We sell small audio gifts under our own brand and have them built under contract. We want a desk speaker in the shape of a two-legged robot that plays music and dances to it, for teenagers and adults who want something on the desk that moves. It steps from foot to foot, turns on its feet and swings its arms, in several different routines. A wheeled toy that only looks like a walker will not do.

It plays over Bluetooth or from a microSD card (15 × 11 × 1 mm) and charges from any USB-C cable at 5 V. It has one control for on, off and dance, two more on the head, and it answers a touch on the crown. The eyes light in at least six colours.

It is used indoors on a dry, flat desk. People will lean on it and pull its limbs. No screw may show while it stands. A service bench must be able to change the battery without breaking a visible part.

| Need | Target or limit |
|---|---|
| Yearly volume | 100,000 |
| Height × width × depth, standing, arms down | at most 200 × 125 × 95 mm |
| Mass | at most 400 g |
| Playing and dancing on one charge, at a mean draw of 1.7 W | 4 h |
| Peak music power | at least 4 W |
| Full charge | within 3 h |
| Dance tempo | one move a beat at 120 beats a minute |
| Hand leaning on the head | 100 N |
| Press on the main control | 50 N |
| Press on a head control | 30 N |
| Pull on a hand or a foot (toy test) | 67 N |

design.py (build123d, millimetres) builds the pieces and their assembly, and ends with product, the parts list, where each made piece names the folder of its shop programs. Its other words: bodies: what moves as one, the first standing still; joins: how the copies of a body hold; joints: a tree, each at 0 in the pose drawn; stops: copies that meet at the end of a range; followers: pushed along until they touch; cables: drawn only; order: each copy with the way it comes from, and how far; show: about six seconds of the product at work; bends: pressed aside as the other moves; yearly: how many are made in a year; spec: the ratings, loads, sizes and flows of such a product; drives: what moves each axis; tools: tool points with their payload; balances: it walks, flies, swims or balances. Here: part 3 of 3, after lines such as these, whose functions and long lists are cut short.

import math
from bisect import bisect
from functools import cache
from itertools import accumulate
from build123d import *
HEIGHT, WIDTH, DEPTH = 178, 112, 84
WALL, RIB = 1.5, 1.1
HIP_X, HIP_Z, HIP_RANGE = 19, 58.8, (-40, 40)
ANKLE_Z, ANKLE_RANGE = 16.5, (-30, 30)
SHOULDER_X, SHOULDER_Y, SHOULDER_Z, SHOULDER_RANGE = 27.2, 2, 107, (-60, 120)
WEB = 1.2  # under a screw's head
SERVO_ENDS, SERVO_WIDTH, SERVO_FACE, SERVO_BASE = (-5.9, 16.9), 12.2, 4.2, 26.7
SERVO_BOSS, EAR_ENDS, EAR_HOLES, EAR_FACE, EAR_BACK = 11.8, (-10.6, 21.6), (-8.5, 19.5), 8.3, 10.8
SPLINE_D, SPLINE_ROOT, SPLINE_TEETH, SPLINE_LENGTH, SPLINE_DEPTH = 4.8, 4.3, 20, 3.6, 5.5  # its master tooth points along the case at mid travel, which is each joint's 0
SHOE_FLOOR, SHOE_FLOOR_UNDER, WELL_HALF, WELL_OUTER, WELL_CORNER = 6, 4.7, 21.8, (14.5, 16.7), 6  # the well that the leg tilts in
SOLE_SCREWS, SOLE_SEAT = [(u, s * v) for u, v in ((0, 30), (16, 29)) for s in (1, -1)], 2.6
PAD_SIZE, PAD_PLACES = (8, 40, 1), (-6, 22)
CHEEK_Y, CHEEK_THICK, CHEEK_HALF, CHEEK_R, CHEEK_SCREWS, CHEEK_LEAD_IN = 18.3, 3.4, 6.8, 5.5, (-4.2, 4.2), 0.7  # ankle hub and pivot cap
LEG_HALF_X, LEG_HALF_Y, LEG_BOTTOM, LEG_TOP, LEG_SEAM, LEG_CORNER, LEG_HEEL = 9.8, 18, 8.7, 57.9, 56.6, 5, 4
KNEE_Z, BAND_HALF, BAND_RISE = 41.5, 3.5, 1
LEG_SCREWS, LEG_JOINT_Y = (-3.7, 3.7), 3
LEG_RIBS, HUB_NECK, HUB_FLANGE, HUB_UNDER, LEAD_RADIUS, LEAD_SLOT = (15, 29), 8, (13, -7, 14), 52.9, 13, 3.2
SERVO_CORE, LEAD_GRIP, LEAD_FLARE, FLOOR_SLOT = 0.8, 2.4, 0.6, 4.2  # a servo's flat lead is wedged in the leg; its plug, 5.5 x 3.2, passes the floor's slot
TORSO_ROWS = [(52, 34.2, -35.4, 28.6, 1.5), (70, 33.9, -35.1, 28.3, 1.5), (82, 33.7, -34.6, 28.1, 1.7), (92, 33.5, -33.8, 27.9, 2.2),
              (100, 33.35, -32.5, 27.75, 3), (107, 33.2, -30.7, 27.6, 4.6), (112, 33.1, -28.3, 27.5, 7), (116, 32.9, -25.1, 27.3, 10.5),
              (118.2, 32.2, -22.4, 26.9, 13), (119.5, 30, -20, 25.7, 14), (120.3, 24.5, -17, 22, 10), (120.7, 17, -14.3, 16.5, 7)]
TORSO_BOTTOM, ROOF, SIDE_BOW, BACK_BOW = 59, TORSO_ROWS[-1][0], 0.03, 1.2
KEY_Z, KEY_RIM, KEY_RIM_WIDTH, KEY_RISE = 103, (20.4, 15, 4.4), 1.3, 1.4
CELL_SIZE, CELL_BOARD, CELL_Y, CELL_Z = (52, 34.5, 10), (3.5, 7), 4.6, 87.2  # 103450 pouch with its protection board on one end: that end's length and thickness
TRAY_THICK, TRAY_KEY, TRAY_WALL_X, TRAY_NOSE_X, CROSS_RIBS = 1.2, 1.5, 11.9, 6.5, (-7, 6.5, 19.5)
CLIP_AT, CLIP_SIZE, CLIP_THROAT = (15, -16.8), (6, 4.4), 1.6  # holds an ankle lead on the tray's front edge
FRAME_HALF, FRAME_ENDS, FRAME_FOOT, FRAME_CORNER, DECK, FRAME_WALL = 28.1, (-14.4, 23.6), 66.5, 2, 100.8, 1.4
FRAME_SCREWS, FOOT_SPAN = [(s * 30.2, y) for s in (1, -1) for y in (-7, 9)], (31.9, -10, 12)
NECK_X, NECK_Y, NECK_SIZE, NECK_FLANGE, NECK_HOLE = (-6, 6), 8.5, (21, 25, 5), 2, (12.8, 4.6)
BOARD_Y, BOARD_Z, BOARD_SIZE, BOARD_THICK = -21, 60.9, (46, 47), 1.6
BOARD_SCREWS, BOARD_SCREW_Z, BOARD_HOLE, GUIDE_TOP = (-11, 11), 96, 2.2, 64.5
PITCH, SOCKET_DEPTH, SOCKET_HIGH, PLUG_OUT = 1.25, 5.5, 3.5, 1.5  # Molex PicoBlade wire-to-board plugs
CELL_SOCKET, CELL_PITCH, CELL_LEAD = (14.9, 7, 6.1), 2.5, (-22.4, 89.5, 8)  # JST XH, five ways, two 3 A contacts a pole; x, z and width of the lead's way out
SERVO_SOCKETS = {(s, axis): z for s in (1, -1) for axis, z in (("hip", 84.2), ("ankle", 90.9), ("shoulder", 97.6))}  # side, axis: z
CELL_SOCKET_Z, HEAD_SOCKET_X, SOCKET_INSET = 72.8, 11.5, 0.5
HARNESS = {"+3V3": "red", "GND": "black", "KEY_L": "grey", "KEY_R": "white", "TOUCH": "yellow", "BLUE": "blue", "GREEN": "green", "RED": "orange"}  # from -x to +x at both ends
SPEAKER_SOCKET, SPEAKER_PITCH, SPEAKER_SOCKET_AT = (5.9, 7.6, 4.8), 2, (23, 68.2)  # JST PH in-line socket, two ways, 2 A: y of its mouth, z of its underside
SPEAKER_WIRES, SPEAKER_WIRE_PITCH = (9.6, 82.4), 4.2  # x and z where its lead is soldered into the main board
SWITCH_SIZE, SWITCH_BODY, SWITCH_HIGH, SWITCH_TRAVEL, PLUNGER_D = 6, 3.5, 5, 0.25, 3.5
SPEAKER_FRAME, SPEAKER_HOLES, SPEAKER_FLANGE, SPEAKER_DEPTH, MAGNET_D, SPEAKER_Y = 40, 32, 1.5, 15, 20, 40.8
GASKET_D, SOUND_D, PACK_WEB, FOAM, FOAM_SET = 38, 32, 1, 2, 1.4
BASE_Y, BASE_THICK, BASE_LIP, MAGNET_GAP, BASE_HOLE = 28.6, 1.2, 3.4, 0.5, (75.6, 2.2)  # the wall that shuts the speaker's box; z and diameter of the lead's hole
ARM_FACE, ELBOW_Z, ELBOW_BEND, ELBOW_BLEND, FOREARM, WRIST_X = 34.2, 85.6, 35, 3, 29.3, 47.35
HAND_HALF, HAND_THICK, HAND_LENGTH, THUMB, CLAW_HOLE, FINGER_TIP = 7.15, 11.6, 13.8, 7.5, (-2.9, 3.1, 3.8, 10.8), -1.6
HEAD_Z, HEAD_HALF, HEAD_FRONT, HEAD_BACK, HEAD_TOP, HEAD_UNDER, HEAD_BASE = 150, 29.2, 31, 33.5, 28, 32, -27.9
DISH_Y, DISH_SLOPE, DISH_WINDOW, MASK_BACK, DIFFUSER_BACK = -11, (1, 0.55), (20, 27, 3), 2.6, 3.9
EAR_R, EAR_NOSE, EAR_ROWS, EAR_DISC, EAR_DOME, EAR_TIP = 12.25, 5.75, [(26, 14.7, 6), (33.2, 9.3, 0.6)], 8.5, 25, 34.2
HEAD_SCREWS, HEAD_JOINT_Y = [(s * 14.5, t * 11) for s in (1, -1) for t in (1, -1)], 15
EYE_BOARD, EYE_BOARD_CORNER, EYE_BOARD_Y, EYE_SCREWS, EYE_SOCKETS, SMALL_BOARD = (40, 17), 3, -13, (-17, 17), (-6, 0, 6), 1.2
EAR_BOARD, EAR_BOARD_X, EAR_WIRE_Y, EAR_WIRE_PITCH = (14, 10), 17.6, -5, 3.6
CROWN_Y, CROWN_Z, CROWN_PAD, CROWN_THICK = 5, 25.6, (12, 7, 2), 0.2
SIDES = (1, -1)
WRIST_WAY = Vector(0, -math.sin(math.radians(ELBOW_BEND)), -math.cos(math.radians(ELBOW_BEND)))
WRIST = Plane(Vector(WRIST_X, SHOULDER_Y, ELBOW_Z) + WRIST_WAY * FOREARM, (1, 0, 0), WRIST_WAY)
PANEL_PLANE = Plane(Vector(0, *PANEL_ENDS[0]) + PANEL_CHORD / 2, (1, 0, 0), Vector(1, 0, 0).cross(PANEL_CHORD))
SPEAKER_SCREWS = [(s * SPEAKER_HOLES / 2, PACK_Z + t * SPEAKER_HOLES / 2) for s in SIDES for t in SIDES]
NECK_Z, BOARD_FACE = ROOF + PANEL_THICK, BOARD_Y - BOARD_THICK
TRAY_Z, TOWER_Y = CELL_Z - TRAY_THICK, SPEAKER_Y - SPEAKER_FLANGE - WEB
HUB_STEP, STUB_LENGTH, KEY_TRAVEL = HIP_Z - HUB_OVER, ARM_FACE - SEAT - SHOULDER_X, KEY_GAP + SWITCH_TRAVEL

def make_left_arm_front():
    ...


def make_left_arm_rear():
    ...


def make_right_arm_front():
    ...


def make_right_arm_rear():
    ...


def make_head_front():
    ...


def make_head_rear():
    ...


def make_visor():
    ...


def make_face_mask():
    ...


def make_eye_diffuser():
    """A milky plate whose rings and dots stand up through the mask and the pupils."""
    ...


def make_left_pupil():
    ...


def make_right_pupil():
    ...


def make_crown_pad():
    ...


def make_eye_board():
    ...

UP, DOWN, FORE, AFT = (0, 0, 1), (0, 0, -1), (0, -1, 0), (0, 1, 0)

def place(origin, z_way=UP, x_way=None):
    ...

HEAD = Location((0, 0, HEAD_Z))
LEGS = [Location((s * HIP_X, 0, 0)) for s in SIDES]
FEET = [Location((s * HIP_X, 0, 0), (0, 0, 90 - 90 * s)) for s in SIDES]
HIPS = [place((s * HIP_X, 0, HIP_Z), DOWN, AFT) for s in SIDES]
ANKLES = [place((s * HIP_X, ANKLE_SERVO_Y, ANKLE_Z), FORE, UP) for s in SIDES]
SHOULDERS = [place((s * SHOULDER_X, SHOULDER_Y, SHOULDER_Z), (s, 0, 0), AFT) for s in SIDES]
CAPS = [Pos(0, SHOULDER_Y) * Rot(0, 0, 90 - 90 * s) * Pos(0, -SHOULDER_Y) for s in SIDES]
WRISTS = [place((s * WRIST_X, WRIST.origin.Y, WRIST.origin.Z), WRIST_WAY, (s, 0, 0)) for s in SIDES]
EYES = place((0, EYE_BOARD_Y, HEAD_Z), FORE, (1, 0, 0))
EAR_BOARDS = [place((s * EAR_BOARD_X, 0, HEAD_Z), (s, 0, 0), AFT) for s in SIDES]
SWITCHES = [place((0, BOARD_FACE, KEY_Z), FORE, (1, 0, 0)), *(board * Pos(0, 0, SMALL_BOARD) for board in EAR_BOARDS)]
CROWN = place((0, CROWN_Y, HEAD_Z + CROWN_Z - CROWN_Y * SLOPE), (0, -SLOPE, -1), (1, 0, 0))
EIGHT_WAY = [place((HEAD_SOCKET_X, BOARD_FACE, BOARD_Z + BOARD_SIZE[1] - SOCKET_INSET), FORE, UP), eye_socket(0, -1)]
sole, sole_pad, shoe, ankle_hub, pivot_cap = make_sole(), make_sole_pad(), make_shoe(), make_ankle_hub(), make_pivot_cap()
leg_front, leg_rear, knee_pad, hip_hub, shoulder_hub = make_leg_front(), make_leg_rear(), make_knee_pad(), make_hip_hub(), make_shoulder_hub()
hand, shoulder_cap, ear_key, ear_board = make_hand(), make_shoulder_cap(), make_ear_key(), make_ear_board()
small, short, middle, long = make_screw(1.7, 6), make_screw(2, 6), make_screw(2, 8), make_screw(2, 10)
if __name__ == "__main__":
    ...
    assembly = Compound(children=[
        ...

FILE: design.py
        *[at * knee_pad for at in LEGS],  # Knee pad
        *[at * Rot(0, 0, -90) * ankle_hub for at in ANKLES],  # Ankle hub
        *[place((s * HIP_X, CHEEK_Y, ANKLE_Z), AFT, (-1, 0, 0)) * pivot_cap for s in SIDES],  # Pivot cap
        *[at * shoe for at in FEET],  # Shoe
        *[at * sole for at in FEET],  # Sole
        *[at * Pos(u, 0) * sole_pad for at in FEET for u in PAD_PLACES],  # Sole pad
        *[at * shoulder_hub for at in SHOULDERS],  # Shoulder hub
        Location() * make_left_arm_front(),  # Left arm front-1
        Location() * make_left_arm_rear(),  # Left arm rear-1
        Location() * make_right_arm_front(),  # Right arm front-1
        Location() * make_right_arm_rear(),  # Right arm rear-1
        *[at * hand for at in WRISTS],  # Hand
        *[at * shoulder_cap for at in CAPS],  # Shoulder cap
        HEAD * make_head_front(),  # Head front-1
        HEAD * make_head_rear(),  # Head rear-1
        *[HEAD * Rot(0, 90 - 90 * s, 0) * ear_key for s in SIDES],  # Ear key
        *[at * ear_board for at in EAR_BOARDS],  # Ear board
        CROWN * make_crown_pad(),  # Crown pad-1
        EYES * make_eye_board(),  # Eye board-1
        HEAD * make_eye_diffuser(),  # Eye diffuser-1
        HEAD * make_face_mask(),  # Face mask-1
        HEAD * make_left_pupil(),  # Left pupil-1
        HEAD * make_right_pupil(),  # Right pupil-1
        HEAD * make_visor(),  # Visor-1
        *[at * Pos(0, 0, SPLINE_LENGTH + WEB) * short for at in HIPS + SHOULDERS + ANKLES],  # Hub screw
        *[at * place((x, 0, -EAR_BACK), DOWN) * middle for at in HIPS for x in EAR_HOLES],  # Servo screw
        *[at * place((x, 0, -EAR_FACE)) * middle for at in SHOULDERS for x in EAR_HOLES],  # Servo screw
        *[place((x, y, FRAME_FOOT + WALL)) * small for x, y in FRAME_SCREWS],  # Frame screw
        *[place((x, BOARD_FACE, BOARD_SCREW_Z), FORE) * short for x in BOARD_SCREWS],  # Board screw
        *[place((x, -NECK_Y, NECK_Z + WEB)) * long for x in NECK_X],  # Front neck screw
        *[place((x, NECK_Y, NECK_Z + WEB)) * middle for x in NECK_X],  # Rear neck screw
        *[place((x, SPEAKER_Y + PACK_WEB, z), AFT) * long for x, z in SPEAKER_SCREWS],  # Backpack screw
        *[HEAD * place((x, HEAD_JOINT_Y - WEB, z), FORE) * middle for x, z in HEAD_SCREWS],  # Head screw
        *[EYES * Pos(x, 0, SMALL_BOARD) * small for x in EYE_SCREWS],  # Eye screw
        *[at * place((x, LEG_JOINT_Y - WEB, KNEE_Z), FORE) * small for at in LEGS for x in LEG_SCREWS],  # Leg screw
        *[at * place((u, s * (CHEEK_Y + CHEEK_THICK / 2), SHOE_FLOOR_UNDER), DOWN) * small for at in FEET for u in CHEEK_SCREWS for s in SIDES],  # Ankle screw
        *[at * place((u, v, SOLE_SEAT), DOWN) * middle for at in FEET for u, v in SOLE_SCREWS],  # Sole screw
    ])


# ---------------------------------------------------------------- product
WHITE, GREY, BLACK, NATURAL = "#f3f3f3 plastic", "#a6a6a8 plastic", "#08080a plastic", "#ecebe4 plastic"
NAMES = {1: "left", -1: "right"}
SERVO = "9 g micro servo 3.7 V 0.45 A, 270 degrees, 260:1 gearbox with slip clutch and potentiometer, spline with master tooth, stall 0.15 N m"
ANKLE_SERVO = SERVO + ", without ears"
SWITCH = "tactile switch 6 x 6 x 5, 12 V 50 mA, with its return dome, 2.6 N"
KEYS = [  # name, key, what stops it outward, the way it is pressed
    ("power", "Power key-1", "Key rim-1", AFT), *((f"{NAMES[s]} ear", f"Ear key-{n}", "Head rear-1", (-s, 0, 0)) for n, s in enumerate(SIDES, 1))]
MAIN_SOCKETS = ["USB socket-1", "Card socket-1", "Head socket-1", "Cell socket-1", *(f"Servo socket-{n}" for n in range(1, 7))]
EYE_BOARD_SOCKETS = ["Head socket-2", *(f"Two-way socket-{n}" for n in range(1, 4))]


def made(material, finish, *names):
    return {name: {"folder": name.lower().replace(" ", "_"), "material": material, "finish": finish} for name in names}


def bought(name, finish, material, grams):
    return {"bought": name, "finish": finish, "material": material, "grams": grams}


def copies(name, *numbers):
    return [f"{name}-{n}" for n in numbers]


def share(name, side, each=1, after=0):
    """The copies of a piece that belong to the left (1) or right (-1) side."""
    first = after + (side < 0) * each
    return copies(name, *range(first + 1, first + each + 1))


def put(names, way=None, travel=15):
    return {"put": names} if way is None else {"put": names, "from": list(way), "travel": travel}


def group(name, steps, way, travel):
    return [{"group": name, "steps": steps}, put(["@" + name], way, travel)]


def arm_half(side, half):
    return f"{NAMES[side].title()} arm {half}-1"


def limb_bodies(s):
    return {
        f"{NAMES[s]} leg": [n for name in ("Servo output", "Hub screw", "Hip hub", "Leg front", "Leg rear", "Knee pad", "Ankle servo case") for n in share(name, s)] + share("Leg screw", s, 2),
        f"{NAMES[s]} foot": [n for name in ("Ankle servo output", "Ankle hub", "Pivot cap", "Shoe", "Sole") for n in share(name, s)]
        + share("Hub screw", s, after=4) + share("Ankle screw", s, 4) + share("Sole screw", s, 4) + share("Sole pad", s, 2),
        f"{NAMES[s]} arm": [n for name in ("Shoulder hub", "Shoulder cap", "Hand") for n in share(name, s)] + [arm_half(s, "front"), arm_half(s, "rear")]
        + share("Servo output", s, after=2) + share("Hub screw", s, after=2)}


def limb_joints(s):
    n = NAMES[s]
    return [
        {"name": f"{n} hip", "type": "hinge", "on": "torso", "moves": f"{n} leg", "at": [s * HIP_X, 0, HIP_Z], "axis": UP, "range": HIP_RANGE},
        {"name": f"{n} ankle", "type": "hinge", "on": f"{n} leg", "moves": f"{n} foot", "at": [s * HIP_X, 0, ANKLE_Z], "axis": AFT, "range": ANKLE_RANGE},
        {"name": f"{n} shoulder", "type": "hinge", "on": "torso", "moves": f"{n} arm", "at": [s * ARM_FACE, SHOULDER_Y, SHOULDER_Z], "axis": [-1, 0, 0], "range": SHOULDER_RANGE}]


def key_joints(n, name, key, rim, way):
    """The foam ring holds the key out; past its free play, the key pushes the switch's plunger."""
    slide = {"type": "slide", "on": "torso", "at": list((SWITCHES[n - 1] * Pos(0, 0, SWITCH_HIGH)).position), "axis": way}
    return [{"name": f"{name} key", "moves": f"{name} key", "range": [0, KEY_TRAVEL], "holds_by": [f"Key pad-{n}", key], **slide},
            {"name": f"{name} switch", "moves": f"{name} plunger", "range": [0, SWITCH_TRAVEL], **slide}]


def key_stops(n, name, key, rim, way):
    return [{"joint": f"{name} key", "at": 0, "between": [key, rim]}, {"joint": f"{name} key", "at": KEY_TRAVEL, "between": [key, f"Switch plunger-{n}"]},
            {"joint": f"{name} switch", "at": SWITCH_TRAVEL, "between": [f"Switch plunger-{n}", f"Switch body-{n}"]}]


def drive(joint, case, output):
    return {"joint": joint, "by": case + output, "rated": 0.07, "peak": 0.15, "speed": 500, "brake": False}


def leg_steps(s):
    own = lambda name, *more, **kw: share(name, s, *more, **kw)
    return [
        *group(f"{NAMES[s]} shin", [put(own("Leg front")), put(own("Ankle servo case") + own("Ankle servo output"), AFT, 45)], FORE, 45),
        put(own("Leg rear"), AFT, 30), put(own("Leg screw", 2), FORE, 30), put(own("Knee pad"), FORE),
        put(own("Ankle hub"), FORE), put(own("Hub screw", after=4), FORE), put(own("Pivot cap"), AFT),
        put(own("Shoe"), DOWN, 30), put(own("Ankle screw", 4), DOWN), put(own("Sole"), DOWN), put(own("Sole screw", 4), DOWN), put(own("Sole pad", 2), DOWN)]


def arm_steps(s):
    halves = [put([arm_half(s, "front")]), put(share("Hand", s), -WRIST.y_dir, 20), put([arm_half(s, "rear")], AFT, 30)]
    return [put(share("Shoulder hub", s), (s, 0, 0)), put(share("Hub screw", s, after=2), (s, 0, 0)),
            *group(f"{NAMES[s]} arm", halves, (s, 0, 0), 15), put(share("Shoulder cap", s), UP, 20)]


def ear_steps(s):
    """The key goes on its foam along its own axis, and slides into the head together with its board."""
    own = lambda name: share(name, s, after=1)
    steps = [put(share("Ear board", s)), put(own("Switch body") + own("Switch plunger"), (s, 0, 0)), put(own("Key pad"), (s, 0, 0)), put(share("Ear key", s), (s, 0, 0))]
    return group(f"{NAMES[s]} ear", steps, AFT, 35)


def lead(d, colours, row, *points, ends=(None, PITCH), fanned=1, first_row=None):
    """Cores side by side, along row at the last point and turning with the lead to first_row; ends: their pitch at the first and at the last, fanned points."""
    points = [p if isinstance(p[0], str) else ("torso", *p) for p in points]
    ways, rows = [Vector(way).normalized() for *_, way in points], [Vector(row)]
    for later, earlier in zip(ways[::-1], ways[-2::-1]):
        rows.insert(0, rows[0] - (later + earlier) * (rows[0].dot(earlier) / (1 + later.dot(earlier))))
    if first_row:
        rows[0] = Vector(first_row)
    pitches, middle = [ends[0] or d, *[d] * (len(points) - 1 - fanned), *[ends[1]] * fanned], (len(colours) - 1) / 2
    return [{"d": d, "finish": f"{colour} plastic", "through": [[body, list(Vector(at) + row * pitch * (k - middle)), way] for (body, at, way), row, pitch in zip(points, rows, pitches)]}
            for k, colour in enumerate(colours)]


def into_edge_plug(s, z, high=SOCKET_HIGH, bend=4):
    """Round the main board's side edge and into a plug."""
    x, y = BOARD_SIZE[0] / 2 - SOCKET_INSET + PLUG_OUT, BOARD_FACE - high / 2
    return [([s * (x + bend + 0.5), y + bend, z], FORE), ([s * x, y, z], [-s, 0, 0])]

def servo_leads(s):
    """An ankle lead is wedged in the leg and clipped to the cell tray. The bow between them is 40 long, of which a hip at its end needs 32."""
    leg, x, front, z = f"{NAMES[s]} leg", s * HIP_X, SERVO_ENDS[0], {axis: at for (side, axis), at in SERVO_SOCKETS.items() if side == s}
    cores, (clip_x, clip_y) = (SERVO_CORE, ("brown", "red", "orange"), (0, 0, s)), CLIP_AT
    return [
        *lead(*cores, [leg, [x, 9.5, ANKLE_Z + SERVO_ENDS[1]], UP], [leg, [x, 9.5, 44], UP], [leg, [x, 4, 48.5], FORE], [leg, [x, -9, 48.5], FORE],
              [leg, [x, -LEAD_RADIUS, HUB_UNDER - RIB / 2], UP], [leg, [x, -LEAD_RADIUS, LEG_TOP], UP],
              ([s * 14.5, -13.5, 77], [-s, -0.2, 0.25]), ([s * 9.5, -15.5, 80], UP), ([s * 12.2, clip_y, 83], [s, 0, 0.3]), ([s * clip_x, clip_y, TRAY_Z + TRAY_THICK / 2], UP),
              ([s * (clip_x + 5), clip_y, z["ankle"] + 1.5], [s, 0, 0]), *into_edge_plug(s, z["ankle"])),
        *lead(*cores, ([x, front, 82], FORE), ([s * 22, -13.5, 83], [s * 0.6, -1, 0.2]), *into_edge_plug(s, z["hip"])),
        *lead(*cores, ([s * 2, SHOULDER_Y + front, SHOULDER_Z], FORE), ([s * 2, -12, SHOULDER_Z], FORE), ([s * 7, -17, 106], [s, 0, -0.2]),
              ([s * 20, -16.8, z["shoulder"] + 4], [s, 0, -0.7]), *into_edge_plug(s, z["shoulder"]))]


def speaker_leads():
    """From the main board to the socket behind the shell's window; and from the closed box to its plug, with a loop of 45 that lets the box be held off."""
    (x, z), (mouth, seat), (_, deep, high), way_out = SPEAKER_WIRES, SPEAKER_SOCKET_AT, SPEAKER_SOCKET, BASE_HOLE[0]
    cores, level = (0.9, ("black", "red"), (1, 0, 0)), seat + high / 2
    return [
        *lead(*cores, ([x, BOARD_Y, z], AFT), ([x - 4, BOARD_Y + 3, z - 2], [-1, 0, -0.4]), ([0, -12, 76], [0, 1, -0.3]), ([0, 8, level], AFT), ([0, mouth - deep, level], AFT),
              ends=(SPEAKER_WIRE_PITCH, SPEAKER_PITCH), first_row=UP),
        *lead(*cores, ([0, SPEAKER_Y - 7.2, way_out], FORE), ([0, BASE_Y - 2, way_out], FORE), ([-4, 14, 77], FORE), ([0, 9.5, 77], [1, 0, 0]), ([4, 14, 77], AFT),
              ([4, mouth + 1, way_out], [0, 1, -0.2]), ([2, BASE_Y - 1.2, level + 2.4], [-0.4, 0, -1]), ([0, mouth + PLUG_OUT, level], FORE), ends=(None, SPEAKER_PITCH))]


def into_eye_plug(x, way, bend=2.4):
    """Through the window of the face dish and into a plug of the eye board."""
    y, z = EYE_BOARD_Y - SMALL_BOARD - SOCKET_HIGH / 2, EYE_BOARD[1] / 2 - SOCKET_INSET + PLUG_OUT
    return [([x, DISH_Y + 3, HEAD_Z + way * (z + bend)], FORE), ([x, y + bend, HEAD_Z + way * (z + bend)], FORE), ([x, y, HEAD_Z + way * z], [0, 0, -way])]


def ear_lead(s):
    return lead(0.6, ("grey", "black"), (1, 0, 0), ([s * EAR_BOARD_X, EAR_WIRE_Y, HEAD_Z], [-s, 0, 0]), ([s * 9, -1, HEAD_Z + 5], [-s * 0.5, 0.2, 1]),
                *into_eye_plug(s * EYE_SOCKETS[-1], 1), ends=(EAR_WIRE_PITCH, PITCH), first_row=(0, 0, s))


def dance(seconds, hips=(0, 0), ankles=(0, 0), arms=(0, 0)):
    return {"move": {f"{NAMES[s]} {axis}": angle for axis, pair in (("hip", hips), ("ankle", ankles), ("shoulder", arms)) for s, angle in zip(SIDES, pair)}, "seconds": seconds}


product = {
    "name": "Dancing robot Bluetooth speaker",
    "yearly": 100000,
    "pieces": {
        **made("ABS", WHITE, "Shoe", "Leg front", "Leg rear", "Torso floor", "Servo frame", "Cell tray", "Torso shell", "Head front", "Head rear",
               "Left arm front", "Left arm rear", "Right arm front", "Right arm rear", "Shoulder cap"),
        **made("ABS", GREY, "Sole", "Knee pad", "Chest panel", "Power key", "Neck", "Backpack", "Backpack base", "Speaker cover", "Hand", "Ear key"),
        **made("ABS", BLACK, "Face mask", "Left pupil", "Right pupil"),
        **made("ABS", "chrome", "Key rim"),
        **made("acetal (POM)", NATURAL, "Ankle hub", "Pivot cap", "Hip hub", "Shoulder hub"),
        **made("PC", "#202226 clear", "Visor"),
        **made("PC", "#2fe0dc plastic", "Eye diffuser"),
        **made("rubber EPDM", "grey rubber", "Sole pad"),
        **made("foam", "black foam", "Cell pad", "Key pad", "Speaker gasket"),
        **made("copper", "copper", "Crown pad"),
        **made("FR4", "#1c6b3a plastic", "Main board", "Eye board", "Ear board"),
        "Servo case": bought(SERVO, "#26282c plastic", "ABS", 8.5),
        "Servo output": bought(SERVO, "black plastic", "acetal (POM)", 0.5),
        "Ankle servo case": bought(ANKLE_SERVO, "#26282c plastic", "ABS", 8.5),
        "Ankle servo output": bought(ANKLE_SERVO, "black plastic", "acetal (POM)", 0.5),
        "Cell": bought("lithium-ion pouch cell 103450, 3.7 V 2000 mAh, 2.7 C, with 8 A protection board and thermistor", "aluminium", "aluminium", 36),
        "Speaker": bought("loudspeaker 40 mm, 3 ohm 5 W", "black paint", "steel", 28),
        "Switch body": bought(SWITCH, "black plastic", "PA6", 0.25),
        "Switch plunger": bought(SWITCH, "black plastic", "PA6", 0.05),
        "USB socket": bought("USB Type-C receptacle, 6 pins, 5 V 3 A", "stainless steel", "stainless steel 304", 0.6),
        "Card socket": bought("microSD card socket, push-push", "stainless steel", "stainless steel 304", 0.6),
        **{f"{name} {part}": bought(f"{kind}, keyed {part}", NATURAL, "PA6", grams) for part in ("socket", "plug") for name, kind, grams in (
            ("Servo", "wire-to-board, 1.25 mm, 3 ways, 1 A", 0.08), ("Two-way", "wire-to-board, 1.25 mm, 2 ways, 1 A", 0.06), ("Head", "wire-to-board, 1.25 mm, 8 ways, 1 A", 0.2),
            ("Speaker", "wire-to-wire, 2 mm, 2 ways, 2 A", 0.15), ("Cell", "wire-to-board, 2.5 mm, 5 ways, 6 A on two contacts a pole", 0.6))},
        **{f"{name} screw": {"bought": f"TAPPING {size}"} for size, names in (
            ("1.7x6", ("Eye", "Leg", "Ankle", "Frame")), ("2x6", ("Hub", "Board")), ("2x8", ("Servo", "Rear neck", "Head", "Sole")), ("2x10", ("Front neck", "Backpack"))) for name in names},
    },
    "bodies": {"torso": ["Torso floor-1"], **limb_bodies(1), **limb_bodies(-1),
               **{f"{name} key": [key] for name, key, *_ in KEYS}, **{f"{name} plunger": [f"Switch plunger-{n}"] for n, (name, *_) in enumerate(KEYS, 1)}},
    "joins": [
        ["Chest panel-1", "Torso shell-1", "glue"], ["Backpack base-1", "Backpack-1", "glue"], *([arm_half(s, "front"), arm_half(s, "rear"), "glue"] for s in SIDES),  # solvent cement
        ["Speaker socket-1", "Torso floor-1", "glue"],  # hot-melt
        ["Visor-1", "Face mask-1", "glue"], ["Eye diffuser-1", "Face mask-1", "glue"], ["Left pupil-1", "Eye diffuser-1", "glue"], ["Right pupil-1", "Eye diffuser-1", "glue"],
        ["Speaker cover-1", "Backpack-1", "glue"], ["Crown pad-1", "Head rear-1", "glue"],
        ["Cell pad-1", "Servo frame-1", "glue"], ["Cell pad-1", "Cell-1", "glue"],
        *([f"Key pad-{n}", f"Switch body-{n}", "glue"] for n in (1, 2, 3)),
        *([pad, *share("Sole", s), "glue"] for s in SIDES for pad in share("Sole pad", s, 2)),
        ["Face mask-1", "Head front-1", "snap"], ["Key rim-1", "Torso shell-1", "snap"],
        *([*share("Knee pad", s), *share("Leg front", s), "snap"] for s in SIDES),
        *([*share("Shoulder cap", s), *share("Shoulder hub", s), "snap"] for s in SIDES),
        *([part, "Main board-1", "solder"] for part in [*MAIN_SOCKETS, "Switch body-1"]),
        *([part, "Eye board-1", "solder"] for part in EYE_BOARD_SOCKETS),
        *([*share("Switch body", s, after=1), *share("Ear board", s), "solder"] for s in SIDES),
        *([f"{name} plug-{n + 1}", f"{name} socket-{n + 1}", "press"] for name, count in (("Servo", 6), ("Two-way", 3), ("Head", 2), ("Speaker", 1), ("Cell", 1)) for n in range(count)),
    ],
    # One hip alone brings the shoes together at 30 degrees; the controller goes further only with both hips the same way
    "joints": [*limb_joints(1), *limb_joints(-1), *(joint for n, key in enumerate(KEYS, 1) for joint in key_joints(n, *key))],
    "stops": [stop for n, key in enumerate(KEYS, 1) for stop in key_stops(n, *key)],
    "followers": [{"joint": f"{name} switch", "between": [f"Switch plunger-{n}", key], "toward": -1} for n, (name, key, *_) in enumerate(KEYS, 1)],
    "bends": [[f"Key pad-{n}", key] for n, (_, key, *_) in enumerate(KEYS, 1)],
    "drives": [d for s in SIDES for d in (
        drive(f"{NAMES[s]} hip", share("Servo case", s), share("Servo output", s)),
        drive(f"{NAMES[s]} ankle", share("Ankle servo case", s), share("Ankle servo output", s)),
        drive(f"{NAMES[s]} shoulder", share("Servo case", s, after=2), share("Servo output", s, after=2)))],
    "tools": [{"on": share("Hand", s)[0], "at": list((at * Pos(0, 0, THUMB)).position), "payload_kg": 0} for s, at in zip(SIDES, WRISTS)],
    "balances": True,
    # Supply rails
    #   VBUS    5 V, 1 A: USB-C socket, through a 1.5 A resettable fuse, to the linear charger, which gives the cell 0.9 A and reads its thermistor.
    #   VBAT    3.7 V, 0.5 A on average; at most 4 A at full volume (2.1 + 1.7 + 0.2), 5.4 A in the music's crests (2.1 + 3.1 + 0.2). The cell gives 5.4 A (2.7 C),
    #           its protection trips at 8 A, and each pole has two 22 AWG cores and two 3 A contacts. At 0.08 ohm it sags to 3.3 V; radio and controller run down to 2.4 V.
    #   VAMP    5.4 V, 1 A, crests of 1.8 A: step-up converter for the amplifier alone, which takes 1.7 A and 3.1 A of VBAT; 4.9 W at 3 ohm at the most, 0.5 W on music.
    #   VSERVO  3.7 V, 0.3 A in a dance, 2.1 A at the most: VBAT through a 3 A resettable fuse, a current-limiting power switch and a 20 milliohm shunt.
    #           The controller starts at most two servos at once.
    #   +3V3    3.3 V, 0.2 A: regulator that the chest key starts and the radio chip holds on; feeds servo controller, card, eye lamps and touch chip.
    #   Off, +3V3 and VSERVO are dead, and sleeping radio, charger, converter and cell protection take about 15 uA: four and a half years on a cell shipped at 30%.
    # Loads and inputs
    #   Six servos, 0.45 A each at stall on 3.7 V, with driver and potentiometer inside: a pulse output of the servo controller and a flat three-wire lead each.
    #   Stall: the shunt's amplifier gives the controller 1 V an ampere; 0.3 A over a move's own current, or the limit itself, for a second drops VSERVO.
    #   Speaker, 3 ohm: class D amplifier, by the speaker pair and its 2 A plug behind the shell's window.
    #   Chest key (on, off, start and stop): switch on the main board, read by the radio chip and by the servo controller, which then drops VSERVO.
    #   Eye lamps, touch chip of the crown pad and both ear switches: eight-wire harness through the neck to the eye board, and a lead from there to each.
    "cables": [
        *servo_leads(1), *servo_leads(-1),
        *lead(1.3, ("red", "black", "white", "black", "red"), UP, ([CELL_LEAD[0], CELL_Y - CELL_SIZE[1] / 2, CELL_LEAD[1]], FORE), ([CELL_LEAD[0], -17.6, CELL_Z - 2.5], DOWN),
              ([CELL_LEAD[0] + 1.5, -17.6, CELL_SOCKET_Z + 6], DOWN), ([-25.5, -17.6, CELL_SOCKET_Z], [-1, 0, 0]),
              *into_edge_plug(-1, CELL_SOCKET_Z, CELL_SOCKET[2], 4.8), ends=(None, CELL_PITCH), fanned=2),
        *speaker_leads(),
        *lead(0.6, HARNESS.values(), (1, 0, 0),
              (list((EIGHT_WAY[0] * Pos(PLUG_OUT, 0, SOCKET_HIGH / 2)).position), UP), ([10, -20, 113.3], [-0.5, 1, 0.1]), ([0, -10, 114.8], AFT),
              ([0, 0, ROOF], UP), ([0, 0, 130], UP), *into_eye_plug(0, -1), ends=(PITCH, PITCH), fanned=3, first_row=(1, 0, 0)),
        *ear_lead(1), *ear_lead(-1),
        *lead(0.6, ["yellow"], (1, 0, 0), (list((CROWN * Pos(0, 0, CROWN_THICK)).position), DOWN), *into_eye_plug(PITCH / 2, 1)),
    ],
    # Service: the face is pried out at the chin and bares eye board and head screws; the shoulder caps lift and free the arms; a knee pad hides its leg's screws;
    # the backpack unplugs as one closed box; cell, main board and the torso's servos are reached with head, arms, backpack and shell off;
    # key and rim leave with the shell, are unhooked from inside it, and go back last, over a new foam ring.
    "order": [
        put(["Torso floor-1"]),
        *(put(share("Servo case", s) + share("Servo output", s), UP, 35) for s in SIDES), put(copies("Servo screw", 1, 2, 3, 4), UP, 30),
        put(copies("Hip hub", 1, 2), DOWN), put(copies("Hub screw", 1, 2), DOWN),
        put(["Cell tray-1"], UP),
        # The cell is stuck into the upturned frame, in full view
        *group("frame", [put(["Servo frame-1"]), put(["Cell pad-1"], DOWN, 40), put(["Cell-1"], DOWN, 40)], UP, 45), put(copies("Frame screw", 1, 2, 3, 4), UP, 45),
        *(step for s in SIDES for step in (put(share("Servo case", s, after=2) + share("Servo output", s, after=2), UP, 25), put(share("Servo screw", s, 2, 4), (s, 0, 0), 20))),
        *group("main board", [put(["Main board-1"]), put(MAIN_SOCKETS, FORE), put(["Switch body-1", "Switch plunger-1"], FORE), put(["Key pad-1"], FORE)], UP, 65),
        put(copies("Board screw", 1, 2), FORE), {"put": ["Speaker socket-1"], "path": [[0, 0, 6], [0, 20, 0]]},
        *leg_steps(1), *leg_steps(-1),
        *(put(share("Servo plug", s, 3), (s, 0, 0), 8) for s in SIDES), put(["Cell plug-1"], (-1, 0, 0), 8),
        put(["Torso shell-1"], UP, 70), put(["Head plug-1"], UP, 20), put(["Chest panel-1"], PANEL_PLANE.z_dir, 30),
        # The key is laid into its rim first: behind it the hooks are free to give
        *group("key", [put(["Key rim-1"]), put(["Power key-1"], AFT)], FORE, 15),
        put(["Neck-1"], UP), put(copies("Front neck screw", 1, 2) + copies("Rear neck screw", 1, 2), UP),
        # The speaker's lead is soldered on the bench; the closed box is held beside the window while its plug goes in
        put(["Speaker plug-1"], AFT),
        *group("backpack", [put(["Backpack-1"]), put(["Speaker gasket-1"], FORE, 25), put(["Speaker-1"], FORE, 25), put(["Backpack base-1"], FORE, 25)], AFT, 25),
        put(copies("Backpack screw", 1, 2, 3, 4), AFT), put(["Speaker cover-1"], AFT),
        *arm_steps(1), *arm_steps(-1),
        *group("head front", [put(["Head front-1"]), *ear_steps(1), *ear_steps(-1)], FORE, 45),
        *group("head rear", [put(["Head rear-1"]), put(["Crown pad-1"], (0, -1, -1))], AFT, 40),
        put(copies("Head screw", 1, 2, 3, 4), FORE, 50),
        *group("eye board", [put(["Eye board-1"]), put(EYE_BOARD_SOCKETS, FORE)], FORE, 20),
        put(copies("Eye screw", 1, 2), FORE, 20), put(copies("Two-way plug", 1, 2, 3), UP, 4), put(["Head plug-2"], DOWN, 4),
        *group("face", [put(["Face mask-1"]), put(["Eye diffuser-1"], AFT, 25), put(["Left pupil-1", "Right pupil-1"], FORE), put(["Visor-1"], FORE, 20)], FORE, 25),
    ],
    "show": [
        {"move": {"power key": KEY_TRAVEL}, "seconds": 0.2}, {"move": {"power key": 0}, "light": True, "seconds": 0.2},
        dance(0.7, ankles=(-12, -28), arms=(120, -35)),
        dance(0.6, hips=(30, 30), ankles=(-12, -28), arms=(60, 40)),
        dance(0.7, hips=(30, 30), ankles=(28, 12), arms=(-35, 120)),
        dance(0.8, hips=(-30, -30), ankles=(28, 12), arms=(40, 60)),
        dance(0.6, hips=(-30, -30), arms=(-50, -50)),
        dance(0.8, ankles=(25, -25), arms=(120, 120)),
        dance(0.7, ankles=(-20, 20), arms=(70, 70)),
        dance(0.7),
    ],
    "spec": {"size": [WIDTH, DEPTH, HEIGHT], "grams": 326, "volts": 3.7, "watts": 1.7, "run_hours": 4,
             "loads": [{"on": "Head rear-1", "newtons": 100, "way": DOWN, "at": [0, CROWN_Y, HEIGHT]},  # a hand that leans on it
                       {"on": "Power key-1", "newtons": 50, "way": AFT, "at": [0, TORSO_ROWS[4][2], KEY_Z]},
                       {"on": "Ear key-1", "newtons": 30, "way": [-1, 0, 0], "at": [EAR_TIP, 0, HEAD_Z]},
                       {"on": "Hand-1", "newtons": 67, "way": list(WRIST_WAY), "at": list(WRIST.origin + WRIST_WAY * THUMB)},  # the pull test of toys
                       {"on": "Shoe-1", "newtons": 67, "way": DOWN, "at": [HIP_X, 0, SHOE_FLOOR]}]},
}
